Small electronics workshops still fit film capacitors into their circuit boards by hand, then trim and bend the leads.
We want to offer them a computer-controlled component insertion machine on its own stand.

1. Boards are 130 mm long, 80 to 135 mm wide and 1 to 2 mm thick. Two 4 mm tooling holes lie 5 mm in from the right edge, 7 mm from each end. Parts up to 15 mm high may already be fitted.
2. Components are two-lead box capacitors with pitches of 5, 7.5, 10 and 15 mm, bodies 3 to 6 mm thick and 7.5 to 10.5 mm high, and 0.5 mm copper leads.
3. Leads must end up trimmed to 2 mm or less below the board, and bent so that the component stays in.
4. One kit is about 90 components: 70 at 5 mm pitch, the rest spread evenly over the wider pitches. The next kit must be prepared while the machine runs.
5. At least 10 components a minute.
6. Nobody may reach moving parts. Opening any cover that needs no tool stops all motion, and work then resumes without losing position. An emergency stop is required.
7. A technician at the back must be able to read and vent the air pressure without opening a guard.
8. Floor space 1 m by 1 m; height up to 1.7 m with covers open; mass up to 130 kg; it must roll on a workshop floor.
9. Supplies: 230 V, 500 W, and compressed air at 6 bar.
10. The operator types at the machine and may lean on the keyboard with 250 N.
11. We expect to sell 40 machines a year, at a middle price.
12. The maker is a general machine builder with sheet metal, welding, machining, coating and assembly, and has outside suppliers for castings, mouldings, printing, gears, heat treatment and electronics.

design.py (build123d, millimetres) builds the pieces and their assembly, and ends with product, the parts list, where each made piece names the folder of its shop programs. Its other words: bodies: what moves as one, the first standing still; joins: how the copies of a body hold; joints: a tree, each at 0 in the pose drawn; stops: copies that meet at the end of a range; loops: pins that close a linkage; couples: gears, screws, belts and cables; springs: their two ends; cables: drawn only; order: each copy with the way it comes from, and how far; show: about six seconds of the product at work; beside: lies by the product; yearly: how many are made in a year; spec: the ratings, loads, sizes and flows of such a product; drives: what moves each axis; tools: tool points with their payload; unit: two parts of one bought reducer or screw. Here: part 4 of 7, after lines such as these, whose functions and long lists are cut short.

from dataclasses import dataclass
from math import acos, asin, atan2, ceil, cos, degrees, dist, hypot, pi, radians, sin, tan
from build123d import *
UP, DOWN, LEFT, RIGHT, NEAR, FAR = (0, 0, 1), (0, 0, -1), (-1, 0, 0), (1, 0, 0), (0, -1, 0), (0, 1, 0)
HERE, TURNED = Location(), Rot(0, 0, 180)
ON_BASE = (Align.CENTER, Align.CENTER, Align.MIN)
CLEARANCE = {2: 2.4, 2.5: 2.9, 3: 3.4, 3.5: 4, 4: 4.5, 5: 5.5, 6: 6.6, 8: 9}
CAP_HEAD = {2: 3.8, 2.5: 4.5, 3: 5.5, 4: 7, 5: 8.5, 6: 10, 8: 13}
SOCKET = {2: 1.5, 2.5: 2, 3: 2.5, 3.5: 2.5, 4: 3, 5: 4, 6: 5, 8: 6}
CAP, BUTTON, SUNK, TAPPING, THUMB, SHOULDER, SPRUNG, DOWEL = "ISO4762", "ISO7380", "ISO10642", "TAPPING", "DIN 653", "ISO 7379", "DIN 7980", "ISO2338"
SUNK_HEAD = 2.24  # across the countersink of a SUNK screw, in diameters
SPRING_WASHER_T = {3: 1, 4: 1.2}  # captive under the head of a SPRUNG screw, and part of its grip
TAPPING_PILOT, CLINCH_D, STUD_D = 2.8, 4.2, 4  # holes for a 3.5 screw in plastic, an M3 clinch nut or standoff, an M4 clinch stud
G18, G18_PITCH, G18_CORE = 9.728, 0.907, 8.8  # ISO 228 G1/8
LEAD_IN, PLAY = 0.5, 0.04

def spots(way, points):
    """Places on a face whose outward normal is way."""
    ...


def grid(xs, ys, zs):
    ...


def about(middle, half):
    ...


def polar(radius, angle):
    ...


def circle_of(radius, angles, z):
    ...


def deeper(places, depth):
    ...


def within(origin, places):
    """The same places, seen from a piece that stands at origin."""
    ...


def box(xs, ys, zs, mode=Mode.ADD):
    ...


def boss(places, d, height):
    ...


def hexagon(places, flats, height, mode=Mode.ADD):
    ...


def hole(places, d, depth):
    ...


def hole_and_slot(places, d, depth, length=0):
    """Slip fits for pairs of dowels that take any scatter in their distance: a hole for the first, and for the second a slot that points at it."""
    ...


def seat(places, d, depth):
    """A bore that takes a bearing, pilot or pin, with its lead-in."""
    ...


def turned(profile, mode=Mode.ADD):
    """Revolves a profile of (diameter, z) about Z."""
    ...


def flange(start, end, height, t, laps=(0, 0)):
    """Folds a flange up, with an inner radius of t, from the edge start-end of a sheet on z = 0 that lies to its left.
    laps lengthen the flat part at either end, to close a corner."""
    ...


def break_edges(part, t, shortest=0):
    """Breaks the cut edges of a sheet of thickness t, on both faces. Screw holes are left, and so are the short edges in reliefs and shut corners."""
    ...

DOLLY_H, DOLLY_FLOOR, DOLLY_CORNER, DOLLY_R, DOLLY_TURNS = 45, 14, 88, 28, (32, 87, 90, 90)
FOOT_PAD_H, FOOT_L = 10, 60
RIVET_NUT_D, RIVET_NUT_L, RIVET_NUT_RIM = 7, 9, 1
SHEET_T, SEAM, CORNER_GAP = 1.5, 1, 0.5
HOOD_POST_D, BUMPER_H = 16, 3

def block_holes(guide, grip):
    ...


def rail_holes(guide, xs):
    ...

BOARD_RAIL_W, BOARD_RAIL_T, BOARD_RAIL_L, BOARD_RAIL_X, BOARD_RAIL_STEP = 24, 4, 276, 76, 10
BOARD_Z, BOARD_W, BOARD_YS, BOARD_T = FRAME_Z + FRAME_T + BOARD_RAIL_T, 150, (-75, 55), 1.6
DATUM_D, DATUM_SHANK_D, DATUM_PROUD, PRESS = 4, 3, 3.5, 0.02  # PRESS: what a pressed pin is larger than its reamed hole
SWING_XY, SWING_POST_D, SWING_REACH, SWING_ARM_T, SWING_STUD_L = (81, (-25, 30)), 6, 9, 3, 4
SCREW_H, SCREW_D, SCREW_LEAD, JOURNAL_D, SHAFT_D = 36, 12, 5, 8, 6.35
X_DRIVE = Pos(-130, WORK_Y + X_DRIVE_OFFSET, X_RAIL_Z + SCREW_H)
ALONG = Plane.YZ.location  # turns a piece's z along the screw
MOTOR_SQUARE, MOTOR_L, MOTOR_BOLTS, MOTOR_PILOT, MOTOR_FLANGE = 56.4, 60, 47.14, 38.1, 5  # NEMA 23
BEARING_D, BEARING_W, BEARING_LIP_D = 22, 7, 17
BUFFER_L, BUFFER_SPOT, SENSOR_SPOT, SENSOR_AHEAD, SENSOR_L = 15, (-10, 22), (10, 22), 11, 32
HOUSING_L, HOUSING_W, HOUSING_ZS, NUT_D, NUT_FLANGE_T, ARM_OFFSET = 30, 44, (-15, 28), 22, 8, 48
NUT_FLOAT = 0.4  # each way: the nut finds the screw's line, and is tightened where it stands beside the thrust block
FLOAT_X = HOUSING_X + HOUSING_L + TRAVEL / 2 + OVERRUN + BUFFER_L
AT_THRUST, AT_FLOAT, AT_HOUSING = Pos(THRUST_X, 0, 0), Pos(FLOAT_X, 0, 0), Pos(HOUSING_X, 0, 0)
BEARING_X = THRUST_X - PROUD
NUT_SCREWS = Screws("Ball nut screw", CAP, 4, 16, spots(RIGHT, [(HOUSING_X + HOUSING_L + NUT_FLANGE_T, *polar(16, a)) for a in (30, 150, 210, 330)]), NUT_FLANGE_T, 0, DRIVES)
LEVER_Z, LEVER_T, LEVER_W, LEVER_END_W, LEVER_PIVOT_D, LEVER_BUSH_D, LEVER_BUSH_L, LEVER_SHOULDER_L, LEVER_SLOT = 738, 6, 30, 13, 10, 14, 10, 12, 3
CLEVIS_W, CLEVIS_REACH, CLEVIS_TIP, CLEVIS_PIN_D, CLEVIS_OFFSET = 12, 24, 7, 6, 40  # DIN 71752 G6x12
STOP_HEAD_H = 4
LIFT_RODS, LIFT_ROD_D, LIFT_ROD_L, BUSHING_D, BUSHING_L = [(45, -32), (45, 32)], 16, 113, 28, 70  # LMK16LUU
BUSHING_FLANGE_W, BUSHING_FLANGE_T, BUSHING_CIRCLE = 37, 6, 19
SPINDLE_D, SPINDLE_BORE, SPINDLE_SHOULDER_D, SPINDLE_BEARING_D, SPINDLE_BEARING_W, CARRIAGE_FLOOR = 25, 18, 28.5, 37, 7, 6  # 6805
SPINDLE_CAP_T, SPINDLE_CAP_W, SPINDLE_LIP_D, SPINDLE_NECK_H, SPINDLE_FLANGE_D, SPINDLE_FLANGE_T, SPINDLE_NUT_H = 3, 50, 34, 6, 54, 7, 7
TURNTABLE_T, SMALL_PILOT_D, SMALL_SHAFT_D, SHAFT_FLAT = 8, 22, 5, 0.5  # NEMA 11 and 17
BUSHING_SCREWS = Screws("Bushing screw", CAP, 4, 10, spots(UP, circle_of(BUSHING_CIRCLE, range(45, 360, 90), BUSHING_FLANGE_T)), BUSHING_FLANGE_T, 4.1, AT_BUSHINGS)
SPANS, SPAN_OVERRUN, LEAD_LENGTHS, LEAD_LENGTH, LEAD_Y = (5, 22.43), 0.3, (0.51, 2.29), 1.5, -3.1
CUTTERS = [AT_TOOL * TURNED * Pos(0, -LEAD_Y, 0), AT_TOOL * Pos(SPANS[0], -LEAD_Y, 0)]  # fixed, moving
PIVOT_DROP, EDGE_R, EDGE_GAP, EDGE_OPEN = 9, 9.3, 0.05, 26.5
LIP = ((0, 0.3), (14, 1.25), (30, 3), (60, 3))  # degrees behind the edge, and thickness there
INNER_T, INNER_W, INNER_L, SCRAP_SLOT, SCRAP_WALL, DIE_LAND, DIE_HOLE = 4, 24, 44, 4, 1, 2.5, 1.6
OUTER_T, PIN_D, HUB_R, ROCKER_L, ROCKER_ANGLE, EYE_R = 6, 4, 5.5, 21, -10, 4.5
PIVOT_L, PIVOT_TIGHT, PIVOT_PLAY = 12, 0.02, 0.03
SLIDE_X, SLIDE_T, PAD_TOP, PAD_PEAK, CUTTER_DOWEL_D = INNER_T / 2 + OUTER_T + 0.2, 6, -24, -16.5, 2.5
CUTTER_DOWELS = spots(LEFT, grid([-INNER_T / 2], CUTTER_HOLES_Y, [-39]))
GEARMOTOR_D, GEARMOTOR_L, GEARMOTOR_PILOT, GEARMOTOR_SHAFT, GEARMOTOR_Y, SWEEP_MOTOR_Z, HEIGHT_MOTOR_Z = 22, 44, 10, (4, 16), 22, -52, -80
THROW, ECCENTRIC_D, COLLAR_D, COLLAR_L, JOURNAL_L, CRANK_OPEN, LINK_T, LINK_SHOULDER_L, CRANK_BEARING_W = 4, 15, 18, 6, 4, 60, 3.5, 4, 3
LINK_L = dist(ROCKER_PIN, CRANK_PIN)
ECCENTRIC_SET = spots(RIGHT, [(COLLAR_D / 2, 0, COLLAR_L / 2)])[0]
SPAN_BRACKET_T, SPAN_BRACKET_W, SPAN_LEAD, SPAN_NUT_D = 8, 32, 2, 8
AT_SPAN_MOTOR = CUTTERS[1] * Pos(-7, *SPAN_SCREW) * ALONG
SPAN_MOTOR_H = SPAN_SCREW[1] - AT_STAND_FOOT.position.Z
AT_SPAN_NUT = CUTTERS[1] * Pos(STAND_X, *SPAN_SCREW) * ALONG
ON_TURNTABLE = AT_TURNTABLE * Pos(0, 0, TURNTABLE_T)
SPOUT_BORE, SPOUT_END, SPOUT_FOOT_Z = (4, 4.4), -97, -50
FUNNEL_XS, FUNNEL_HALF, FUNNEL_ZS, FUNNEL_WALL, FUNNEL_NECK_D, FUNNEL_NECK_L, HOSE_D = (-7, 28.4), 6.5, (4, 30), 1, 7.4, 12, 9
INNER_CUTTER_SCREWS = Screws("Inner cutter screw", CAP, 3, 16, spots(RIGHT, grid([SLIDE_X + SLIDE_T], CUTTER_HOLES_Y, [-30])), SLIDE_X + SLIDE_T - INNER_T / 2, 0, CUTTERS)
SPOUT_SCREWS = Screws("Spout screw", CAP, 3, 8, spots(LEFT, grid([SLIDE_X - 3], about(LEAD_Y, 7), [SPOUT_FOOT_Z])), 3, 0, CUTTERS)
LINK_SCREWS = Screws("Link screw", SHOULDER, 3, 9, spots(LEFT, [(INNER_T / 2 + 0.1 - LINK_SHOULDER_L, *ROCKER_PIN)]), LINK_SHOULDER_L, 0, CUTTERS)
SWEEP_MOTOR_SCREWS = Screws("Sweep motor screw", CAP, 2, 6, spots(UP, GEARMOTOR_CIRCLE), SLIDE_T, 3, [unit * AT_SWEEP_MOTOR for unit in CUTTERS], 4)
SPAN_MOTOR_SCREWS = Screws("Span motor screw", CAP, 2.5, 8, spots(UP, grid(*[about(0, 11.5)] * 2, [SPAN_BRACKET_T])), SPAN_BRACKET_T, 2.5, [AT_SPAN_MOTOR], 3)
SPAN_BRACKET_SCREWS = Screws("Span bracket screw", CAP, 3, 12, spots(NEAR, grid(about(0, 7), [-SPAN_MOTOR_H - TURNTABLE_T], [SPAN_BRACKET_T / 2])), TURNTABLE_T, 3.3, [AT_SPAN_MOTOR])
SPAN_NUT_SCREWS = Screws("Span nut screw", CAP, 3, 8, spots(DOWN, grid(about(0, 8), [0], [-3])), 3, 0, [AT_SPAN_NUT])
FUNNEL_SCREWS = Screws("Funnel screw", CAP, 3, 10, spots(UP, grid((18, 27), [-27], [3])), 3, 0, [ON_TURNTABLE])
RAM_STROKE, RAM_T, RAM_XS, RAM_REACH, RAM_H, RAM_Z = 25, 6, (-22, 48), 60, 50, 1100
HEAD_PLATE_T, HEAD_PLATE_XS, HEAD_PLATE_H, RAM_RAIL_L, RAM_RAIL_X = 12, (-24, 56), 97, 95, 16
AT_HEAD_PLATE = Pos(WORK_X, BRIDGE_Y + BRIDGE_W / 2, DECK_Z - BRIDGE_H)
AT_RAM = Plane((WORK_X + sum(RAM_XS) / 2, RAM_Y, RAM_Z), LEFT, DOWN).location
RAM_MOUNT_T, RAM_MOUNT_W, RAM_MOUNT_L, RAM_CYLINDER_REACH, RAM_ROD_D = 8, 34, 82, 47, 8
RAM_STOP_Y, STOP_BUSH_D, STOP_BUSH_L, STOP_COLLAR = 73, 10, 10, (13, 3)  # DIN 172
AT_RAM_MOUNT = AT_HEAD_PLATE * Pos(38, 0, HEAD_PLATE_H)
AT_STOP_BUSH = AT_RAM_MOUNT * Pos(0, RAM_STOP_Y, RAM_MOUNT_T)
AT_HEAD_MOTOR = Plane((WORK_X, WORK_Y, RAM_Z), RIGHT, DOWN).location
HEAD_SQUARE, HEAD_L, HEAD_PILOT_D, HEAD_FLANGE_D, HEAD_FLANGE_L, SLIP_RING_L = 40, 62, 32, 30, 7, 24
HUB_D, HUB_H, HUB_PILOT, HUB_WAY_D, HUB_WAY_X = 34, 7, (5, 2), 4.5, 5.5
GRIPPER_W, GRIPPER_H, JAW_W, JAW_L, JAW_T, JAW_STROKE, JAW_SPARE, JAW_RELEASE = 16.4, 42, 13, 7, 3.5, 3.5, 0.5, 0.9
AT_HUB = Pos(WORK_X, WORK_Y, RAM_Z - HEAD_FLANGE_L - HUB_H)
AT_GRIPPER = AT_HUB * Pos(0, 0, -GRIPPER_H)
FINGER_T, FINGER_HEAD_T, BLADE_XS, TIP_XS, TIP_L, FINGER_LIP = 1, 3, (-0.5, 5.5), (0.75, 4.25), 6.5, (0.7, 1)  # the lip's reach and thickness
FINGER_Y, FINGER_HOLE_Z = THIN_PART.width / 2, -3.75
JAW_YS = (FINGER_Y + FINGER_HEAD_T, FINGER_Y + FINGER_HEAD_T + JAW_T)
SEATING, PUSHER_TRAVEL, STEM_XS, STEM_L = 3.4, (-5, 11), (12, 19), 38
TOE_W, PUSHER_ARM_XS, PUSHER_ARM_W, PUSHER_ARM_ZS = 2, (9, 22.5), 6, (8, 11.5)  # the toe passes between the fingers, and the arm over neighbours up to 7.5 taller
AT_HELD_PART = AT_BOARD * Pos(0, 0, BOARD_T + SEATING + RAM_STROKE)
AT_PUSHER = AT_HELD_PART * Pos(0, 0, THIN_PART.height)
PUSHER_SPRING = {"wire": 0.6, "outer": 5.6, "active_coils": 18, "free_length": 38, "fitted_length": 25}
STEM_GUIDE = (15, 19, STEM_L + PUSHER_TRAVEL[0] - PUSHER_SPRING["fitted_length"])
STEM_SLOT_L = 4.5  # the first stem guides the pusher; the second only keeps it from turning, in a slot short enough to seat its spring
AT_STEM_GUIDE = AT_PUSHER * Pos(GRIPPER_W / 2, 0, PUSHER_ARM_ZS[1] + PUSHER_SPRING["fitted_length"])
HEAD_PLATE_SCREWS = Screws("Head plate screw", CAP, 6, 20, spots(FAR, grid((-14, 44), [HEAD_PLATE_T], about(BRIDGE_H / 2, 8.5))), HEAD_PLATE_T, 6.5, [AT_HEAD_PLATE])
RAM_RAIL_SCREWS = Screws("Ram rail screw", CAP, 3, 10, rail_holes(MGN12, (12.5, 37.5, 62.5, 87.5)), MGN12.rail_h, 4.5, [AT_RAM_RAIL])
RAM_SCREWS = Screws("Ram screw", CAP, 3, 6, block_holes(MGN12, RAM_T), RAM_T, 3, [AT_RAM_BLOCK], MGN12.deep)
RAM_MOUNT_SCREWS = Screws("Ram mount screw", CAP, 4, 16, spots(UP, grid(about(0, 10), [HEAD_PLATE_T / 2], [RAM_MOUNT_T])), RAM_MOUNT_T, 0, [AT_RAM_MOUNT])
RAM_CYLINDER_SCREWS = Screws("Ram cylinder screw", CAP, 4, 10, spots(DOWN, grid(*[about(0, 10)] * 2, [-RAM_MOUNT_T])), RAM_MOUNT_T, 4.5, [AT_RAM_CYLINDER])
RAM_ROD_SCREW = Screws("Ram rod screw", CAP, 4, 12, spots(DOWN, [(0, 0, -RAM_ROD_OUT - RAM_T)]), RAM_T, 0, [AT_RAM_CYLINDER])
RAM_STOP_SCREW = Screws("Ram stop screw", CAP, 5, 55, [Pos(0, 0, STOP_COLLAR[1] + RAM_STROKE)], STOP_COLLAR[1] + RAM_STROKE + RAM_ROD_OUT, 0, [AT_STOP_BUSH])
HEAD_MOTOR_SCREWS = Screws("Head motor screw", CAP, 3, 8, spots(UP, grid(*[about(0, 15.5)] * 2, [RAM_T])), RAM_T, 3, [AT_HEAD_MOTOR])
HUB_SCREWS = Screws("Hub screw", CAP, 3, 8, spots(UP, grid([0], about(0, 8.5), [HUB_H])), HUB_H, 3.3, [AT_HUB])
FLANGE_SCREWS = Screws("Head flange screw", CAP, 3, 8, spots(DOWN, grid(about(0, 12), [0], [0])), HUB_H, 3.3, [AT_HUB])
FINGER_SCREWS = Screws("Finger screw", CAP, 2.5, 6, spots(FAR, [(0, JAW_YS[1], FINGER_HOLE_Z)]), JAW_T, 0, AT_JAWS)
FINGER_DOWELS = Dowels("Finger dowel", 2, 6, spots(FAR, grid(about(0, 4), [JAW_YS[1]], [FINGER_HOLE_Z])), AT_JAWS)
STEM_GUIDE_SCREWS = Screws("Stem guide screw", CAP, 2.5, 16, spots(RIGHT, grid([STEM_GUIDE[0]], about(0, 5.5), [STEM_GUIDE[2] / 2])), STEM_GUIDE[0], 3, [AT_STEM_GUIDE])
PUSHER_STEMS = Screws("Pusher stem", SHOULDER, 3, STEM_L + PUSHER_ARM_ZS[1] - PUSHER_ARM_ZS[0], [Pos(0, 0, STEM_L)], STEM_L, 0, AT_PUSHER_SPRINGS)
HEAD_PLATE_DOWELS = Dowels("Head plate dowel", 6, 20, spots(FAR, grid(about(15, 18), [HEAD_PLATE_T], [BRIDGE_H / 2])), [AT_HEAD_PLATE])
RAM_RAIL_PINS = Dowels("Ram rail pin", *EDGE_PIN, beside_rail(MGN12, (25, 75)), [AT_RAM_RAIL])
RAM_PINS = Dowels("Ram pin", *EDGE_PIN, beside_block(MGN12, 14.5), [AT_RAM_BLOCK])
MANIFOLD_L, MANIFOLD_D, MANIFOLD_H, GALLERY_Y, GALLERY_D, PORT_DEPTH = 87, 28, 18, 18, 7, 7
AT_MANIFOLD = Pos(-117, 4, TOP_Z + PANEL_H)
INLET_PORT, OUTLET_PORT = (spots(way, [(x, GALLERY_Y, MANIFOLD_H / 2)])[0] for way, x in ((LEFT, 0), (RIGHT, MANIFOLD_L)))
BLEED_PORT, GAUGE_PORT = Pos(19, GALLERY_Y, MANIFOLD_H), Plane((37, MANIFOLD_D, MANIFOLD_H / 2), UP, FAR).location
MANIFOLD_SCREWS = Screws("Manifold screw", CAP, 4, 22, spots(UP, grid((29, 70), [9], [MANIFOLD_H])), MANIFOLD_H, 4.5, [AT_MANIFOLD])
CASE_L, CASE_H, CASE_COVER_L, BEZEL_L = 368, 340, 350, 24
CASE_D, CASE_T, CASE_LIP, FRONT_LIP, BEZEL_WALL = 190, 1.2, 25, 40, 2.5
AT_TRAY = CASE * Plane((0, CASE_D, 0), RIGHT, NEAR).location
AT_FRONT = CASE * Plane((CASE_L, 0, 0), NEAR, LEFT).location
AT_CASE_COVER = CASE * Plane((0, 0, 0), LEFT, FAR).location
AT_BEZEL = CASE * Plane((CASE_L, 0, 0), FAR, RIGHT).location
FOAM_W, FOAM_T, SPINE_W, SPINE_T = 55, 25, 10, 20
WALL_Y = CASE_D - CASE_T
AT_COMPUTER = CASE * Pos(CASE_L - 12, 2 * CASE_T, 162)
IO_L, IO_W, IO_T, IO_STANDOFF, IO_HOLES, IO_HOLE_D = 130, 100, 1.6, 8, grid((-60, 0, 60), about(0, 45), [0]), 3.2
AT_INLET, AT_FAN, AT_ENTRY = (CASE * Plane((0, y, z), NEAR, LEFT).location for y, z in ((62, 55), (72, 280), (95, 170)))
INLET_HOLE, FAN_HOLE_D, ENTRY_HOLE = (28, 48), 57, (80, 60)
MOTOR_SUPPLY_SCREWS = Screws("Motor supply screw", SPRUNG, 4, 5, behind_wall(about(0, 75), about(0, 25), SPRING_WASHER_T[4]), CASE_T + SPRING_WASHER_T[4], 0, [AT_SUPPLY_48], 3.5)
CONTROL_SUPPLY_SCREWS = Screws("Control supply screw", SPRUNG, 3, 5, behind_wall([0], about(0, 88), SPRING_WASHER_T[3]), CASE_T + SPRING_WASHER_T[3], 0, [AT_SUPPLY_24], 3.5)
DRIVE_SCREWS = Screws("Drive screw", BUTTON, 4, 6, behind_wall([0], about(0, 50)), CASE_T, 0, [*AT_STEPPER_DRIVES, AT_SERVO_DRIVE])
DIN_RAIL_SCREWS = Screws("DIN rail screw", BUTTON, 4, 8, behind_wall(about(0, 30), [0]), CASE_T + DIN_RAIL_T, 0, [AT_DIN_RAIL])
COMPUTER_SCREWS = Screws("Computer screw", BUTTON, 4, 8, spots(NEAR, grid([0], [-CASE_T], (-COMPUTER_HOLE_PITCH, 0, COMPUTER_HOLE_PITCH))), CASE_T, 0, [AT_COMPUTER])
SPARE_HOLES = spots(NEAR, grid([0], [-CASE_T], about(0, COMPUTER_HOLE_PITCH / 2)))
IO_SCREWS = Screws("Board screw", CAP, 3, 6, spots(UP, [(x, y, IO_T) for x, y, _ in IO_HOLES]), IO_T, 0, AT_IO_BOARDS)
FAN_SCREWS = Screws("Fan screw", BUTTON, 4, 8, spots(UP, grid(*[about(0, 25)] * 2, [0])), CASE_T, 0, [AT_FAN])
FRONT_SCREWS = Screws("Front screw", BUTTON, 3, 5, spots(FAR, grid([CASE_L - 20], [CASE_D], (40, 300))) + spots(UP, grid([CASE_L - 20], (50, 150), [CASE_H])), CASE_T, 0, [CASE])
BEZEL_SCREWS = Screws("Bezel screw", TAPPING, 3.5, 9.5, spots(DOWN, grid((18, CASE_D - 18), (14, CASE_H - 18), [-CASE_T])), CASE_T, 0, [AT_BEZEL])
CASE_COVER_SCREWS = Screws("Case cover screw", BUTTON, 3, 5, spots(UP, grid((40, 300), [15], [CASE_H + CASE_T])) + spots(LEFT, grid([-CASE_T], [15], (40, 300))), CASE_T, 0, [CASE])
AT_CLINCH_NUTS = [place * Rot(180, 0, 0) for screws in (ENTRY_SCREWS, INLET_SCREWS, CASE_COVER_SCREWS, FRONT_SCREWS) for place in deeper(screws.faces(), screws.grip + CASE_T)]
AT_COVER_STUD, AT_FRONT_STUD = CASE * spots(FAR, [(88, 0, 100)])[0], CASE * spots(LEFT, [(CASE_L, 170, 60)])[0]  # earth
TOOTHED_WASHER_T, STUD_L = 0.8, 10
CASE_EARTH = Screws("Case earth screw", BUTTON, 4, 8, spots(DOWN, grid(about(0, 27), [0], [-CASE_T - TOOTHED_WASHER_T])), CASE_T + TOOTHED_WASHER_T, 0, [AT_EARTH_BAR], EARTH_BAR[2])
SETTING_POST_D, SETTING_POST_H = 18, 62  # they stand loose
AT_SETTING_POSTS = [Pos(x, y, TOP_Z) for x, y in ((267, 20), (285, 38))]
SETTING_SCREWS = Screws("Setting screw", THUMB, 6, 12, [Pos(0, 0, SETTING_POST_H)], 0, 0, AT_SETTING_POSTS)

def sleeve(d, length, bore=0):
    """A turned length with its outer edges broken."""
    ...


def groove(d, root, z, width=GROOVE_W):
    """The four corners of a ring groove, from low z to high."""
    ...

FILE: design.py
PIVOT_PROFILE = [(PIN_D - PIVOT_PLAY, 0), (PIN_D - PIVOT_PLAY, PIVOT_L - SLIDE_T - 0.1), (PIN_D + PIVOT_TIGHT, PIVOT_L - SLIDE_T + 0.2), (PIN_D + PIVOT_TIGHT, PIVOT_L)]


def make_cutter_pivot():
    """Tight in the slide, free in the outer cutter."""
    with BuildPart() as part:
        turned([(0, 0), *PIVOT_PROFILE, (0, PIVOT_L)])
    return part.part


def make_inner_cutter(stock=0):
    """Its screws come from the outside, so it is changed in place with the span wide open. stock: left on the top for grinding."""
    half = INNER_W / 2
    with BuildPart() as part:
        with BuildSketch(Plane.YZ) as outline:
            with Locations((0, -PIVOT_DROP)):
                Circle(EDGE_R)
            Polygon((-half, -INNER_L), (half, -INNER_L), (half, PAD_TOP), (EDGE_R, PAD_TOP + 6), (EDGE_R, -PIVOT_DROP), (-EDGE_R, -PIVOT_DROP), (-EDGE_R, PAD_TOP + 6), (-half, PAD_TOP), align=None)
            fillet(outline.vertices().filter_by_position(Axis.Y, PAD_TOP - 1, PAD_TOP + 7), 5)
            with Locations((0, stock)):
                Rectangle(INNER_W, EDGE_R, align=(Align.CENTER, Align.MIN), mode=Mode.SUBTRACT)
        extrude(amount=INNER_T / 2, both=True)
        with BuildSketch(Plane.YZ.offset(INNER_T / 2)):
            with Locations((LEAD_Y, -DIE_LAND - INNER_L / 2)):
                SlotOverall(INNER_L, SCRAP_SLOT, rotation=90)
            with Locations((LEAD_Y, -INNER_L)):
                Rectangle(SCRAP_SLOT, INNER_L)
        extrude(amount=SCRAP_WALL - INNER_T, mode=Mode.SUBTRACT)
        hole([Pos(0, LEAD_Y, stock)], DIE_HOLE, DIE_LAND + 1)
        hole_and_slot(CUTTER_DOWELS, CUTTER_DOWEL_D, INNER_T)
        INNER_CUTTER_SCREWS.tap(CUTTERS[1], INNER_T)
    return part.part


def make_outer_cutter(stock=0):
    """The lip overhangs the inner cutter, and its bevelled edge faces the lead. stock: left under the lip for grinding."""
    inside, edge = EDGE_R + EDGE_GAP, 90 - EDGE_OPEN
    back = [polar(inside + thickness, edge - angle) for angle, thickness in reversed(LIP)]
    heel, tip = (polar(inside - stock, angle) for angle in (edge - LIP[-1][0], edge))
    eye = polar(ROCKER_L, 180 - ROCKER_ANGLE)
    with BuildPart() as part:
        with BuildSketch() as lever:
            Polygon(polar(HUB_R, -55), *back, polar(HUB_R, 125), (eye[0], eye[1] + EYE_R), (eye[0] - EYE_R, eye[1] + EYE_R / 2), (eye[0] - EYE_R, eye[1] - EYE_R / 2), (eye[0], eye[1] - EYE_R), polar(HUB_R + 0.5, -85), align=None)
            fillet(lever.vertices().sort_by_distance(polar(HUB_R, 125))[0], 5)
        extrude(amount=OUTER_T)
        with BuildSketch(Plane.XY.offset(OUTER_T)):
            with BuildLine():
                Polyline(heel, *back, tip)
                RadiusArc(tip, heel, inside - stock)
            make_face()
        extrude(amount=INNER_T)
        hole([Pos(0, 0, OUTER_T)], PIN_D, OUTER_T)
        hole([Pos(*eye, OUTER_T)], LINK_SCREWS.size, OUTER_T)
    return part.part


def make_cutter_link():
    with BuildPart() as part:
        with BuildSketch() as outline:
            Circle(ECCENTRIC_D / 2 + 2.5)
            with Locations((LINK_L / 2, 0)):
                SlotCenterToCenter(LINK_L, 2 * EYE_R)
            fillet(outline.vertices().filter_by_position(Axis.X, 1, ECCENTRIC_D), 5)
        extrude(amount=LINK_T)
        hole([Pos(0, 0, LINK_T)], ECCENTRIC_D, LINK_T)
        hole([Pos(LINK_L, 0, LINK_T)], PIN_D, LINK_T)
    return part.part


def make_eccentric():
    journal, top = ECCENTRIC_D - PLAY, COLLAR_L + JOURNAL_L
    with BuildPart() as part:
        turned([(0, 0), (COLLAR_D - 0.6, 0), (COLLAR_D, 0.3), (COLLAR_D, COLLAR_L), (journal, COLLAR_L), (journal, top - 0.3), (journal - 0.6, top), (0, top)])
        hole([Pos(-THROW, 0, top)], GEARMOTOR_SHAFT[0], top)
        hole([ECCENTRIC_SET], 3, COLLAR_D / 2 + THROW)
    return part.part


def make_span_bracket():
    with BuildPart() as part:
        with BuildSketch():
            with Locations((0, -SPAN_MOTOR_H)):
                Rectangle(SPAN_BRACKET_W, SPAN_MOTOR_H + SPAN_BRACKET_W / 2, align=(Align.CENTER, Align.MIN))
        extrude(amount=SPAN_BRACKET_T)
        seat(spots(DOWN, [(0, 0, 0)]), SMALL_PILOT_D, SPAN_BRACKET_T)
        SPAN_MOTOR_SCREWS.clear(AT_SPAN_MOTOR)
        SPAN_BRACKET_SCREWS.tap(AT_SPAN_MOTOR)
    return part.part


def make_scrap_spout():
    (bore_x, bore_y), wall, inner, top = SPOUT_BORE, 0.8, -INNER_T / 2, -INNER_L - 0.3
    tube_ys, foot_zs = about(LEAD_Y, bore_y / 2 + wall), about(SPOUT_FOOT_Z, 4)
    with BuildPart() as part:
        box((inner, inner + bore_x + 2 * wall), tube_ys, (SPOUT_END, top))
        box((inner, SLIDE_X), tube_ys, foot_zs)
        box((SLIDE_X - SPOUT_SCREWS.grip, SLIDE_X), about(LEAD_Y, 10.5), foot_zs)
        box((inner + wall, inner + wall + bore_x), about(LEAD_Y, bore_y / 2), (SPOUT_END, top), Mode.SUBTRACT)
        SPOUT_SCREWS.clear(CUTTERS[1])
    return part.part


def funnel_cone(inset, mode):
    with BuildSketch(Plane.XY.offset(FUNNEL_ZS[0]), mode=Mode.PRIVATE) as throat:
        Circle(FUNNEL_NECK_D / 2 - inset)
    with BuildSketch(Plane.XY.offset(FUNNEL_ZS[1]), mode=Mode.PRIVATE) as mouth:
        with Locations((sum(FUNNEL_XS) / 2, 0)):
            RectangleRounded(FUNNEL_XS[1] - FUNNEL_XS[0] - 3 * inset, 2 * (FUNNEL_HALF - inset), 3 - inset)
    loft([throat.sketch.face(), mouth.sketch.face()], ruled=True, mode=mode)


def make_scrap_funnel():
    """It spans both spouts at every lead pitch, and its neck takes the hose. An arm carries it clear of the motor cables."""
    arm_xs, arm_y, arm_zs = (15, 21), -23, about(FUNNEL_ZS[1] - 5, 2)
    with BuildPart() as part:
        funnel_cone(0, Mode.ADD)
        boss([Pos(0, 0, FUNNEL_ZS[0] - FUNNEL_NECK_L)], FUNNEL_NECK_D, FUNNEL_NECK_L)
        box((14.5, 31), (arm_y - 8, arm_y), (0, FUNNEL_SCREWS.grip))
        box(arm_xs, (arm_y, arm_y + 4), (0, arm_zs[1]))
        box(arm_xs, (arm_y, 0), arm_zs)
        funnel_cone(FUNNEL_WALL, Mode.SUBTRACT)
        hole([Pos(0, 0, FUNNEL_ZS[0])], FUNNEL_NECK_D - 2 * FUNNEL_WALL, FUNNEL_NECK_L)
        FUNNEL_SCREWS.clear(ON_TURNTABLE)
    return part.part


# ================================================================ Insertion head
def make_head_plate():
    with BuildPart() as part:
        box(HEAD_PLATE_XS, (0, HEAD_PLATE_T), (0, HEAD_PLATE_H))
        HEAD_PLATE_SCREWS.clear(AT_HEAD_PLATE)
        RAM_RAIL_SCREWS.tap(AT_HEAD_PLATE, HEAD_PLATE_T)
        RAM_MOUNT_SCREWS.tap(AT_HEAD_PLATE)
        RAM_RAIL_PINS.ream(AT_HEAD_PLATE, HEAD_PLATE_T)
        HEAD_PLATE_DOWELS.hole_and_slot(AT_HEAD_PLATE, HEAD_PLATE_T)
    return part.part


def make_ram_mount():
    with BuildPart() as part:
        with BuildSketch():
            Rectangle(RAM_MOUNT_W, RAM_MOUNT_L, align=(Align.CENTER, Align.MIN))
        extrude(amount=RAM_MOUNT_T)
        hole([Pos(0, RAM_CYLINDER_REACH, RAM_MOUNT_T)], RAM_ROD_D + 2, RAM_MOUNT_T)
        seat(within(AT_RAM_MOUNT, [AT_STOP_BUSH]), STOP_BUSH_D, RAM_MOUNT_T)
        RAM_MOUNT_SCREWS.clear(AT_RAM_MOUNT)
        RAM_CYLINDER_SCREWS.clear(AT_RAM_MOUNT)
    return part.part


def make_ram():
    with BuildPart() as part:
        with BuildSketch(Plane.YZ):
            Rectangle(RAM_REACH, RAM_T, align=Align.MIN)
            Rectangle(RAM_T, RAM_H, align=Align.MIN)
        extrude(amount=(RAM_XS[1] - RAM_XS[0]) / 2, both=True)
        seat(within(AT_RAM, [AT_HEAD_MOTOR * Rot(180, 0, 0)]), HEAD_PILOT_D, RAM_T)
        RAM_PINS.ream(AT_RAM)
        RAM_STOP_SCREW.tap(AT_RAM, RAM_T)
        for screws in (RAM_SCREWS, RAM_ROD_SCREW, HEAD_MOTOR_SCREWS):
            screws.clear(AT_RAM)
    return part.part


def make_gripper_hub():
    """A spigot on each face centres it; the gripper's lead passes through it to the slip ring."""
    c, pilot, reach = 0.3, HUB_PILOT[0] - PLAY, HUB_PILOT[1]
    with BuildPart() as part:
        turned([(0, -reach), (pilot - 2 * c, -reach), (pilot, c - reach), (pilot, 0), (HUB_D - 2 * c, 0), (HUB_D, c), (HUB_D, HUB_H - c), (HUB_D - 2 * c, HUB_H),
                (pilot, HUB_H), (pilot, HUB_H + reach - c), (pilot - 2 * c, HUB_H + reach), (0, HUB_H + reach)])
        hole([Pos(HUB_WAY_X, 0, HUB_H)], HUB_WAY_D, HUB_H)
        HUB_SCREWS.clear(AT_HUB)
        FLANGE_SCREWS.clear(AT_HUB)
    return part.part


def finger(mirrored):
    """The jaw's two dowels locate its head, by a hole and a slot. The blade narrows to a tip that passes between the leads."""
    half, (left, right), (reach, lip_t) = JAW_W / 2, BLADE_XS, FINGER_LIP
    low = AT_HELD_PART.position.Z - AT_GRIPPER.position.Z - lip_t
    waist = low + TIP_L
    with BuildPart() as part:
        with BuildSketch(Plane.XZ.offset(-FINGER_Y)):
            Polygon((-half, -JAW_L), (left, -JAW_L - 3), (left, waist + 2), (TIP_XS[0], waist), (TIP_XS[0], low), (TIP_XS[1], low), (TIP_XS[1], waist), (right, waist + 2), (right, -JAW_L - 3),
                    (half, -JAW_L), align=None)
        extrude(amount=FINGER_T, dir=FAR)
        box(about(0, half), (FINGER_Y, JAW_YS[0]), (-JAW_L, -0.5))
        box(TIP_XS, (FINGER_Y - reach, FINGER_Y), (low, low + lip_t))
        FINGER_SCREWS.tap(AT_GRIPPER, FINGER_HEAD_T)
        FINGER_DOWELS.hole_and_slot(AT_GRIPPER, 1)
        if mirrored:
            mirror(about=Plane.XZ, mode=Mode.REPLACE)
    return part.part


def make_far_finger():
    return finger(False)


def make_near_finger():
    return finger(True)


def make_pusher_foot():
    """The top of its toe meets the gripper before the springs go solid."""
    with BuildPart() as part:
        box(BLADE_XS, about(0, TOE_W / 2), (0, AT_GRIPPER.position.Z - AT_PUSHER.position.Z - PUSHER_TRAVEL[1]))
        box((BLADE_XS[1], PUSHER_ARM_XS[0]), about(0, TOE_W / 2), PUSHER_ARM_ZS)
        box(PUSHER_ARM_XS, about(0, PUSHER_ARM_W / 2), PUSHER_ARM_ZS)
        PUSHER_STEMS.tap(AT_PUSHER, PUSHER_ARM_ZS[1])
    return part.part


def make_stem_guide():
    with BuildPart() as part:
        Box(*STEM_GUIDE, align=(Align.MIN, Align.CENTER, Align.MIN))
        hole_and_slot(within(AT_STEM_GUIDE, PUSHER_STEMS.faces()), SHOULDER_D[PUSHER_STEMS.size], STEM_L, STEM_SLOT_L)
        STEM_GUIDE_SCREWS.clear(AT_STEM_GUIDE)
    return part.part


def make_pusher_spring():
    outer = PUSHER_SPRING["outer"]
    return make_ring(outer - 2 * PUSHER_SPRING["wire"], outer, PUSHER_SPRING["fitted_length"])

# ================================================================ Air manifold
def make_manifold():
    with BuildPart() as part:
        Box(MANIFOLD_L, MANIFOLD_D, MANIFOLD_H, align=Align.MIN)
        hole([INLET_PORT], GALLERY_D, MANIFOLD_L)
        hole([INLET_PORT, OUTLET_PORT], G18, PORT_DEPTH)
        hole([INLET_PORT, OUTLET_PORT], G18_CORE, PORT_DEPTH + 3)
        hole([BLEED_PORT, GAUGE_PORT], G18, PORT_DEPTH - 1)
        hole([BLEED_PORT], G18_CORE, MANIFOLD_H / 2)
        hole([GAUGE_PORT], G18_CORE, MANIFOLD_D - GALLERY_Y)
        MANIFOLD_SCREWS.clear(AT_MANIFOLD)
    return part.part


# ================================================================ Controller
def make_case_tray(broken=True):
    bend, depth = 2 * CASE_T, CASE_D - CASE_T - 0.3
    top = CASE_H - bend
    with BuildPart() as part:
        with BuildSketch():
            Polygon((bend, bend), (CASE_L, bend), (CASE_L, top), (bend, top), align=None)
            with Locations((CASE_L / 2, 170)):  # the fan's air leaves here
                with GridLocations(12, 0, 20, 1):
                    SlotOverall(36, 4, rotation=90, mode=Mode.SUBTRACT)
        extrude(amount=CASE_T)
        flange((bend, bend), (CASE_L, bend), depth, CASE_T, (CASE_T - CORNER_GAP, 0))
        flange((CASE_L, top), (bend, top), depth, CASE_T, (0, CASE_T - CORNER_GAP))
        flange((bend, top), (bend, bend), depth, CASE_T, (CASE_T, CASE_T))
        for at, size in ((AT_INLET, INLET_HOLE), (AT_ENTRY, ENTRY_HOLE)):
            with BuildSketch(Plane(within(AT_TRAY, [at])[0])):
                RectangleRounded(*size, 2)
            extrude(amount=-CASE_T, mode=Mode.SUBTRACT)
        hole(within(AT_TRAY, [AT_FAN]), FAN_HOLE_D, CASE_T)
        hole(within(AT_TRAY, deeper(IO_SCREWS.faces(), IO_T)), CLINCH_D, IO_STANDOFF)
        hole(within(AT_TRAY, AT_CLINCH_NUTS[:-len(FRONT_SCREWS.pattern)]), CLINCH_D, CASE_T)
        for screws in (MOTOR_SUPPLY_SCREWS, CONTROL_SUPPLY_SCREWS, DRIVE_SCREWS, DIN_RAIL_SCREWS, FAN_SCREWS, FRONT_SCREWS, CASE_EARTH):
            screws.clear(AT_TRAY)
        if broken:
            break_edges(part, CASE_T)
    return part.part


def make_case_front():
    bend = 2 * CASE_T
    near, far, bottom, top = -CASE_T - bend, bend - WALL_Y, CASE_T, CASE_H - CASE_T - bend
    with BuildPart() as part:
        with BuildSketch():
            Polygon((far, bottom), (near, bottom), (near, top), (far, top), align=None)
        extrude(amount=CASE_T)
        flange((near, bottom), (near, top), FRONT_LIP, CASE_T)
        flange((near, top), (far, top), FRONT_LIP, CASE_T)
        flange((far, top), (far, bottom + bend), FRONT_LIP, CASE_T)
        COMPUTER_SCREWS.clear(AT_FRONT)
        BEZEL_SCREWS.clear(AT_FRONT)
        hole(within(AT_FRONT, [AT_COMPUTER * spot for spot in SPARE_HOLES]), CLEARANCE[3], CASE_T)
        hole(within(AT_FRONT, AT_CLINCH_NUTS), CLINCH_D, CASE_T)
        hole(within(AT_FRONT, deeper([AT_FRONT_STUD], -CASE_T)), STUD_D, CASE_T)
    return part.part


def make_case_cover(broken=True):
    left, top = -CASE_T, CASE_H - CASE_T
    with BuildPart() as part:
        with BuildSketch():
            Polygon((-CASE_COVER_L, 0.5), (left, 0.5), (left, top), (-CASE_COVER_L, top), align=None)
        extrude(amount=CASE_T)
        flange((left, 0.5), (left, top), CASE_LIP, CASE_T)
        flange((left, top), (FRONT_LIP - CASE_L, top), CASE_LIP, CASE_T)
        CASE_COVER_SCREWS.clear(AT_CASE_COVER)
        hole(within(AT_CASE_COVER, deeper([AT_COVER_STUD], -CASE_T)), STUD_D, CASE_T)
        if broken:
            break_edges(part, CASE_T, CASE_LIP)
    return part.part


def make_bezel():
    with BuildPart() as part:
        with BuildSketch():
            with Locations((0, 0.5)):
                RectangleRounded(CASE_D, CASE_H - 0.5, 3, align=Align.MIN)
        extrude(amount=BEZEL_L)
        fillet(part.edges().group_by(Axis.Z)[-1], 2.5)
        box((BEZEL_WALL, CASE_D - BEZEL_WALL), (0.5 + BEZEL_WALL, CASE_H - BEZEL_WALL), (0, BEZEL_L - BEZEL_WALL), Mode.SUBTRACT)
        feet = deeper(within(AT_BEZEL, BEZEL_SCREWS.faces()), CASE_T)
        boss(deeper(feet, BEZEL_L - 1), 9, BEZEL_L - 1)
        hole(feet, TAPPING_PILOT, 12)
    return part.part


def make_io_board():
    with BuildPart() as part:
        with BuildSketch():
            Rectangle(IO_L, IO_W)
            with Locations(*IO_HOLES):
                Circle(IO_HOLE_D / 2, mode=Mode.SUBTRACT)
        extrude(amount=IO_T)
    return part.part


def foam_strip(width, thickness):
    with BuildPart() as part:
        with BuildSketch():
            Rectangle(width, CASE_H, align=(Align.CENTER, Align.MIN))
        extrude(amount=thickness)
    return part.part


def make_foam_strip():
    return foam_strip(FOAM_W, FOAM_T)


def make_foam_spine():
    return foam_strip(SPINE_W, SPINE_T)


def make_setting_post():
    with BuildPart() as part:
        sleeve(SETTING_POST_D, SETTING_POST_H)
        SETTING_SCREWS.tap(AT_SETTING_POSTS[0])
    return part.part


# ================================================================ Bought parts
SHOULDER_D = {3: 4, 5: 6, 8: 10}
STEEL_DENSITY = 0.00785  # grams a cubic millimetre
NUT = {4: (7, 3.2), 5: (8, 4.7), 8: (13, 6.8)}


def make_screw(screws):
    d, length = screws.size, screws.length
    with BuildPart() as part:
        if screws.kind == SUNK:
            top = 0
            turned([(0, -length), (d, -length), (d, -0.62 * d), (SUNK_HEAD * d, 0), (0, 0)])
        elif screws.kind == BUTTON:
            top, head = 0.55 * d, min(1.9 * d, 10.5)
            turned([(0, -length), (d, -length), (d, 0), (head, 0), (head, 0.08 * d), (0.85 * head, 0.3 * d), (0.45 * head, top), (0, top)])
        elif screws.kind == TAPPING:
            top = 2.9
            turned([(0, -length), (0.7, -length), (d, 2.8 - length), (d, 0), (6.6, 0), (6.6, 1.7), (4.5, top), (0, top)])
        elif screws.kind == THUMB:
            top = 0.85 * d
            turned([(0, -length), (d, -length), (d, 0), (4 * d - 1, 0), (4 * d, 0.5), (4 * d, top - 0.5), (4 * d - 1, top), (0, top)])
        elif screws.kind == SHOULDER:
            shoulder = SHOULDER_D[d]
            top = 0.7 * shoulder
            turned([(0, -length), (d, -length), (d, -screws.grip), (shoulder - PLAY, -screws.grip), (shoulder - PLAY, 0), (1.6 * shoulder, 0), (1.6 * shoulder, top), (0, top)])
        else:
            top = d
            turned([(0, -length), (d, -length), (d, 0), (CAP_HEAD[d], 0), (CAP_HEAD[d], 0.9 * d), (0.9 * CAP_HEAD[d], top), (0, top)])
        if screws.kind == SPRUNG:
            boss([Pos(0, 0, -SPRING_WASHER_T[d])], CAP_HEAD[d] + 0.1, SPRING_WASHER_T[d])
        if screws.kind != THUMB:
            hexagon([Pos(0, 0, top - 0.45 * d)], SOCKET[d] * (1 if screws.kind in (CAP, SPRUNG, SHOULDER) else 0.75), d, Mode.SUBTRACT)
    return part.part


def make_set_screw(length, d=3):
    with BuildPart() as part:
        turned([(0, -length), (0.76 * d, -length), (d, 0.12 * d - length), (d, 0), (0, 0)])
        hexagon([Pos(0, 0, -d / 2)], d / 2, d, Mode.SUBTRACT)
    return part.part


def make_nut(d, flats=None, height=None):
    flats, height = (flats, height) if flats else NUT[d]
    with BuildPart() as part:
        hexagon([HERE], flats, height)
        hole([Pos(0, 0, height)], d, height)
    return part.part


def make_ring(bore, d, length):
    """Bushes, washers, bearing rings and the like."""
    with BuildPart() as part:
        turned([(bore, 0), (d, 0), (d, length), (bore, length)])
    return part.part


def make_pin(d, length):
    with BuildPart() as part:
        turned([(0, 0), (d - 0.6, 0), (d, 0.3), (d, length - 0.3), (d - 0.6, length), (0, length)])
    return part.part


def make_locating_pin(diamond=False):
    """It is pressed in up to its shoulder, and a bullet nose leads the board on. The diamond pin is relieved along the line between the two."""
    d, shank, foot = DATUM_D, DATUM_SHANK_D + PRESS, 0.5 - BOARD_RAIL_T
    with BuildPart() as part:
        turned([(0, foot), (shank - 0.6, foot), (shank, foot + 0.3), (shank, 0), (d, 0), (d, DATUM_PROUD - 2), (d - 0.8, DATUM_PROUD - 0.8), (d - 2.6, DATUM_PROUD), (0, DATUM_PROUD)])
        if diamond:
            with Locations(*[Rot(0, 0, angle) * Pos(0.45 * d, 0, 0) for angle in (60, 120, 240, 300)]):
                Box(d / 4, d, DATUM_PROUD, align=ON_BASE, mode=Mode.SUBTRACT)
    return part.part


def make_swing_post():
    with BuildPart() as part:
        turned([(0, -SWING_STUD_L), (4, -SWING_STUD_L), (4, 0), (8, 0), (8, 0.7), (SWING_POST_D, 0.7), (SWING_POST_D, 9), (9, 9), (9, 11), (0, 11)])
    return part.part


def make_swing_arm():
    """A quarter turn of its knurled hub frees the board; the spring in the hub presses it down."""
    with BuildPart() as part:
        with BuildSketch(Plane.XY.offset(BOARD_T)):
            with Locations((SWING_REACH / 2, 0)):
                SlotOverall(SWING_REACH, 6)
        extrude(amount=SWING_ARM_T)
        boss([Pos(0, 0, BOARD_T)], 11, 9 - BOARD_T)
        hole([Pos(0, 0, 9)], SWING_POST_D + 0.05, 9)
    return part.part


def make_lift_stop():
    with BuildPart() as part:
        hexagon([HERE], 10, STOP_HEAD_H)
        boss([Pos(0, 0, -16)], 6, 16)
    return part.part


def make_clinch_nut():
    with BuildPart() as part:
        turned([(3, -0.9), (CLINCH_D, -0.9), (CLINCH_D, 0), (6.3, 0), (6.3, 1.5), (3, 1.5)])
    return part.part


def make_clinch_stud():
    with BuildPart() as part:
        turned([(0, 0), (STUD_D, 0), (STUD_D, STUD_L - 0.5), (STUD_D - 1, STUD_L), (0, STUD_L)])
    return part.part


def make_rivet_nut():  # without the bulge that it gets behind the wall
    with BuildPart() as part:
        turned([(5, -RIVET_NUT_L), (RIVET_NUT_D, -RIVET_NUT_L), (RIVET_NUT_D, 0), (10, 0), (10, RIVET_NUT_RIM), (5, RIVET_NUT_RIM)])
    return part.part


def make_o_ring(bore, cord):
    with BuildPart() as part:
        Torus((bore + cord) / 2, cord / 2)
    return part.part


def make_bumper():
    with BuildPart() as part:
        turned([(0, -BUMPER_H), (8.4, -BUMPER_H), (10, 0), (0, 0)])
    return part.part


def make_levelling_foot():
    with BuildPart() as part:
        turned([(0, 0), (50, 0), (50, 4), (24, FOOT_PAD_H), (12, FOOT_PAD_H), (12, FOOT_L), (0, FOOT_L)])
        hexagon([Pos(0, 0, FOOT_PAD_H)], 17, 7)
    return part.part


def make_dolly():
    """A dished steel triangle on three swivel castors."""
    corners = [Pos(*polar(DOLLY_CORNER, a)) * Rot(0, 0, 20) for a in (0, 120, 240)]
    with BuildPart() as part:
        with BuildSketch(Plane.XY.offset(DOLLY_H - 14)) as outline:
            RegularPolygon(DOLLY_CORNER + 2 * DOLLY_R, 3)
            fillet(outline.vertices(), DOLLY_R)
        extrude(amount=14)
        fillet(part.edges().group_by(Axis.Z)[-1], 5)
        extrude(offset(outline.sketch, -3, mode=Mode.PRIVATE), 10.5, mode=Mode.SUBTRACT)
        turned([(0, DOLLY_FLOOR - 3), (78, DOLLY_FLOOR - 3), (104, DOLLY_H - 2), (0, DOLLY_H - 2)])
        turned([(0, DOLLY_FLOOR), (74, DOLLY_FLOOR), (96, DOLLY_H - 4), (104, DOLLY_H), (0, DOLLY_H)], Mode.SUBTRACT)
        boss([at * Pos(0, 0, 29) for at in corners], 30, 13)
        boss([at * Pos(0, 0, DOLLY_H) for at in corners], 12, 2)
        with Locations(*[at * Pos(0, -9, 8) for at in corners]):
            Box(16, 20, 22, align=ON_BASE)
        boss([at * Pos(-6, -12, 13) * ALONG for at in corners], 26, 12)
    return part.part


def rail_section(guide, play=0):
    w, h = guide.rail_w / 2 + play, guide.rail_h + play
    waist = [(w, 0.55 * guide.rail_h - play), (w - 1, 0.65 * guide.rail_h), (w, 0.75 * guide.rail_h + play)]
    right = [(w, 0), *waist, (w, h)]
    return Face(Wire.make_polygon([(0, y, z) for y, z in right + [(-y, z) for y, z in reversed(right)]]))


def make_rail(guide, length, screws):
    with BuildPart() as part:
        extrude(rail_section(guide), length, dir=RIGHT)
        first = screws.pattern[0].position.X
        places = rail_holes(guide, [first + k * guide.pitch for k in range(ceil((length - first) / guide.pitch))])
        hole(places, CLEARANCE[screws.size] + 0.1, guide.rail_h)
        hole(places, CAP_HEAD[screws.size] + 0.5, screws.sunk)
    return part.part


def make_block(guide, screws):
    with BuildPart() as part:
        box(about(0, guide.block_l / 2), about(0, guide.block_w / 2 - 0.5), (guide.gap, guide.height - 0.5))
        box(about(0, 0.34 * guide.block_l), about(0, guide.block_w / 2), (guide.gap, guide.height))
        extrude(rail_section(guide, 0.03), guide.block_l, dir=RIGHT, both=True, mode=Mode.SUBTRACT)
        hole(block_holes(guide, 0), screws.size, screws.depth)
    return part.part


def motor_section(square, corner):
    with BuildSketch(mode=Mode.PRIVATE) as section:
        Rectangle(square, square)
        chamfer(section.vertices(), corner)
    return section.sketch


MOTOR_STACK = (-46, -10)  # the laminations lie between the two bells


def table_motor_body(zs, square):
    extrude(Pos(0, 0, zs[0]) * motor_section(square, 2), zs[1] - zs[0])
    hole(spots(UP, grid(*[about(0, MOTOR_BOLTS / 2 + 0.6)] * 2, [-MOTOR_FLANGE])), 9.5, MOTOR_L)


def make_table_motor():
    """Front bell, rear bell with the encoder, and the four tie bolts between them."""
    with BuildPart() as part:
        table_motor_body((-MOTOR_L, MOTOR_STACK[0]), MOTOR_SQUARE)
        table_motor_body((MOTOR_STACK[1], 0), MOTOR_SQUARE)
        ties = spots(UP, circle_of(25, range(45, 360, 90), -MOTOR_L - 1))
        boss(ties, 3, MOTOR_L - 2)
        boss(ties, 5.5, 1)
        boss([Pos(0, 0, -MOTOR_L - 2)], 36, 2)
        boss([HERE], MOTOR_PILOT - PLAY, 1.6)
        hole([Pos(0, 0, 1.6)], SHAFT_D + 0.05, MOTOR_L - 5)
        hole(spots(UP, grid(*[about(0, MOTOR_BOLTS / 2)] * 2, [0])), 5, MOTOR_FLANGE)
    return part.part


def make_table_stator():
    with BuildPart() as part:
        table_motor_body(MOTOR_STACK, MOTOR_SQUARE - 0.6)
        hole([HERE], 36.4, MOTOR_L)
        hole(spots(UP, circle_of(25, range(45, 360, 90), 0)), 3, MOTOR_L)
    return part.part


def make_rotor(shaft_d, shaft_l, drum_d, drum_zs, flat=0):
    """A motor's rotor on its shaft; the flat faces +x."""
    with BuildPart() as part:
        boss([Pos(0, 0, drum_zs[0] - 3)], shaft_d - 0.01, shaft_l + 3 - drum_zs[0])
        boss([Pos(0, 0, drum_zs[0] + 0.05)], drum_d, drum_zs[1] - drum_zs[0] - 0.1)
        if flat:
            box((shaft_d / 2 - SHAFT_FLAT, shaft_d), about(0, shaft_d), (shaft_l - flat, shaft_l), Mode.SUBTRACT)
    return part.part


def rotor_room(shaft_d, drum_d, drum_zs):
    hole([Pos(0, 0, 3)], shaft_d + 0.05, 6.5 - drum_zs[0])
    hole([Pos(0, 0, drum_zs[1])], drum_d + 0.4, drum_zs[1] - drum_zs[0])


NEMA17_ROTOR, NEMA11_ROTOR, GEARMOTOR_ROTOR = (22, (-38, -10)), (15, (-25, -8)), (14, (-34, -8))
NEMA17_L, NEMA11_L = 62, 45  # with the encoder


SOCKET_H, GEARMOTOR_SOCKET = 4, Plane((10, 0, 4 - GEARMOTOR_L), FAR, RIGHT).location


def stepper_socket(square, length):
    return Plane((2 - square / 2, 0, 6 - length), FAR, LEFT).location


def motor_socket(at):
    """The keyed socket that takes a motor's lead, with the plug in it."""
    with Locations(at * Pos(0, 0, -1.5)):
        Box(9, 6, SOCKET_H + 1.5, align=ON_BASE)


def make_stepper(square, length, rotor, screws):
    with BuildPart() as part:
        extrude(motor_section(square, square / 10), 13 - length)
        boss([Pos(0, 0, -length)], square - 4, 13)
        boss([HERE], SMALL_PILOT_D - PLAY, 2)
        motor_socket(stepper_socket(square, length))
        rotor_room(SMALL_SHAFT_D, *rotor)
        hole(deeper(screws.pattern, screws.grip), screws.size, screws.depth)
    return part.part


HEAD_ROTOR = (26, (-44, -8))
HEAD_SOCKETS = [stepper_socket(HEAD_SQUARE + 4, length) for length in (HEAD_L, SLIP_RING_L)]


def make_head_motor():
    with BuildPart() as part:
        extrude(motor_section(HEAD_SQUARE, 3), -HEAD_L)
        boss([HERE], HEAD_PILOT_D - PLAY, 2)
        for socket in HEAD_SOCKETS:
            motor_socket(socket)
        rotor_room(20, *HEAD_ROTOR)
        hole(deeper(HEAD_MOTOR_SCREWS.pattern, RAM_T), HEAD_MOTOR_SCREWS.size, HEAD_MOTOR_SCREWS.depth)
    return part.part


def make_head_rotor():
    drum_d, (low, high) = HEAD_ROTOR
    with BuildPart() as part:
        boss([Pos(0, 0, low - 3)], 19.99, HEAD_FLANGE_L + 3 - low)
        boss([Pos(0, 0, low + 0.05)], drum_d, high - low - 0.1)
        boss([Pos(0, 0, 2.2)], HEAD_FLANGE_D, HEAD_FLANGE_L - 2.2)
        hole([Pos(0, 0, HEAD_FLANGE_L)], HUB_PILOT[0], HUB_PILOT[1] + 0.5)
        hole([Pos(HUB_WAY_X, 0, HEAD_FLANGE_L)], HUB_WAY_D, HEAD_FLANGE_L)
        hole(deeper(within(AT_HEAD_MOTOR, FLANGE_SCREWS.faces()), HUB_H), FLANGE_SCREWS.size, FLANGE_SCREWS.depth)
    return part.part


def make_gearmotor():
    with BuildPart() as part:
        turned([(0, -GEARMOTOR_L), (20, -GEARMOTOR_L), (20, -36), (GEARMOTOR_D, -36), (GEARMOTOR_D, -22), (21, -22), (21, -21), (GEARMOTOR_D, -21), (GEARMOTOR_D, 0), (GEARMOTOR_PILOT - PLAY, 0), (GEARMOTOR_PILOT - PLAY, 2), (0, 2)])
        motor_socket(GEARMOTOR_SOCKET)
        rotor_room(GEARMOTOR_SHAFT[0], *GEARMOTOR_ROTOR)
        hole(deeper(SWEEP_MOTOR_SCREWS.pattern, SLIDE_T), 2, SWEEP_MOTOR_SCREWS.depth)
    return part.part


def make_span_nut():
    with BuildPart() as part:
        with BuildSketch():
            SlotOverall(23, 10)
        extrude(amount=-3)
        boss([HERE], SPAN_NUT_D - PLAY, 12)
        hole([Pos(0, 0, 12)], SMALL_SHAFT_D + 0.05, 15)
        SPAN_NUT_SCREWS.clear(AT_SPAN_NUT)
    return part.part


LOCK_NUT_L, SCREW_START, FLOAT_BEARING_X = 9, 26, FLOAT_X + 3


def make_ball_screw():
    shoulder, end = BEARING_X + 2 * BEARING_W, FLOAT_BEARING_X + BEARING_W + 2
    with BuildPart() as part:
        turned([(0, SCREW_START), (SHAFT_D - 0.01, SCREW_START), (SHAFT_D - 0.01, 39.5), (JOURNAL_D, 39.5), (JOURNAL_D, shoulder), (SCREW_D, shoulder),
                (SCREW_D, FLOAT_BEARING_X), (JOURNAL_D, FLOAT_BEARING_X), (JOURNAL_D, end - 0.5), (JOURNAL_D - 1, end), (0, end)])
    return part.part


def make_ball_nut():
    with BuildPart() as part:
        with BuildSketch(Plane.XY.offset(HOUSING_L)):
            Circle(21)
            Rectangle(42, 29, mode=Mode.INTERSECT)
        extrude(amount=NUT_FLANGE_T)
        boss([Pos(0, 0, 2)], NUT_D - PLAY, HOUSING_L - 2)
        hole([Pos(0, 0, HOUSING_L + NUT_FLANGE_T)], SCREW_D + 0.05, HOUSING_L + NUT_FLANGE_T)
        hole(within(X_DRIVE * AT_HOUSING * ALONG, NUT_SCREWS.faces(1)), NUT_SCREWS.size + 2 * NUT_FLOAT, NUT_FLANGE_T)
    return part.part


def make_coupling():
    with BuildPart() as part:
        turned([(SHAFT_D, 0), (25, 0), *groove(25, 17, 11, 1), *groove(25, 17, 15, 1), *groove(25, 17, 19, 1), (25, 30), (SHAFT_D, 30)])
    return part.part


def make_lock_nut():
    with BuildPart() as part:
        hexagon([HERE], 13, 4.5)
        boss([HERE], 12, LOCK_NUT_L)
        hole([Pos(0, 0, LOCK_NUT_L)], JOURNAL_D, LOCK_NUT_L)
    return part.part


def make_ball_bushing():
    with BuildPart() as part:
        extrude(motor_section(BUSHING_FLANGE_W, 2), BUSHING_FLANGE_T)
        boss([Pos(0, 0, BUSHING_FLANGE_T - BUSHING_L)], BUSHING_D - 0.01, BUSHING_L)
        hole([Pos(0, 0, BUSHING_FLANGE_T)], LIFT_ROD_D + PLAY, BUSHING_L)
        hole(BUSHING_SCREWS.pattern, CLEARANCE[4], BUSHING_FLANGE_T)
        hole(BUSHING_SCREWS.pattern, 7.5, BUSHING_SCREWS.sunk)
    return part.part


def make_spindle_nut():
    with BuildPart() as part:
        turned([(SPINDLE_D, 0), (38, 0), (38, 5), (32, SPINDLE_NUT_H), (SPINDLE_D, SPINDLE_NUT_H)])
        with PolarLocations(19, 4):
            Box(4, 5, 2 * SPINDLE_NUT_H, mode=Mode.SUBTRACT)
    return part.part


def make_buffer():
    with BuildPart() as part:
        turned([(0, -10), (4, -10), (4, 0), (10, 0), (10, BUFFER_L - 1), (8, BUFFER_L), (0, BUFFER_L)])
    return part.part


def make_proximity_switch(d, ahead, length):
    with BuildPart() as part:
        boss([Pos(0, 0, ahead - length)], d, length)
    return part.part


def make_clevis():
    half = CLEVIS_W / 2
    with BuildPart() as part:
        box(about(0, half), about(0, half), (-CLEVIS_TIP, CLEVIS_REACH - 6))
        boss([HERE], CLEVIS_W - 1, CLEVIS_REACH)
        box(about(0, LEVER_T / 2 + 0.1), about(0, half), (-CLEVIS_TIP, 12), Mode.SUBTRACT)
        hole(spots(RIGHT, [(half, 0, 0)]), CLEVIS_PIN_D, CLEVIS_W)
        hole([Pos(0, 0, CLEVIS_REACH)], 6, 12)
    return part.part


def make_clevis_pin():
    d = CLEVIS_PIN_D - PLAY
    with BuildPart() as part:
        turned([(0, -2), (9, -2), (9, 0), (d, 0), *groove(d, 5, CLEVIS_W + 0.475, 0.75), (d, CLEVIS_W + 2), (d - 1, CLEVIS_W + 2.5), (0, CLEVIS_W + 2.5)])
    return part.part
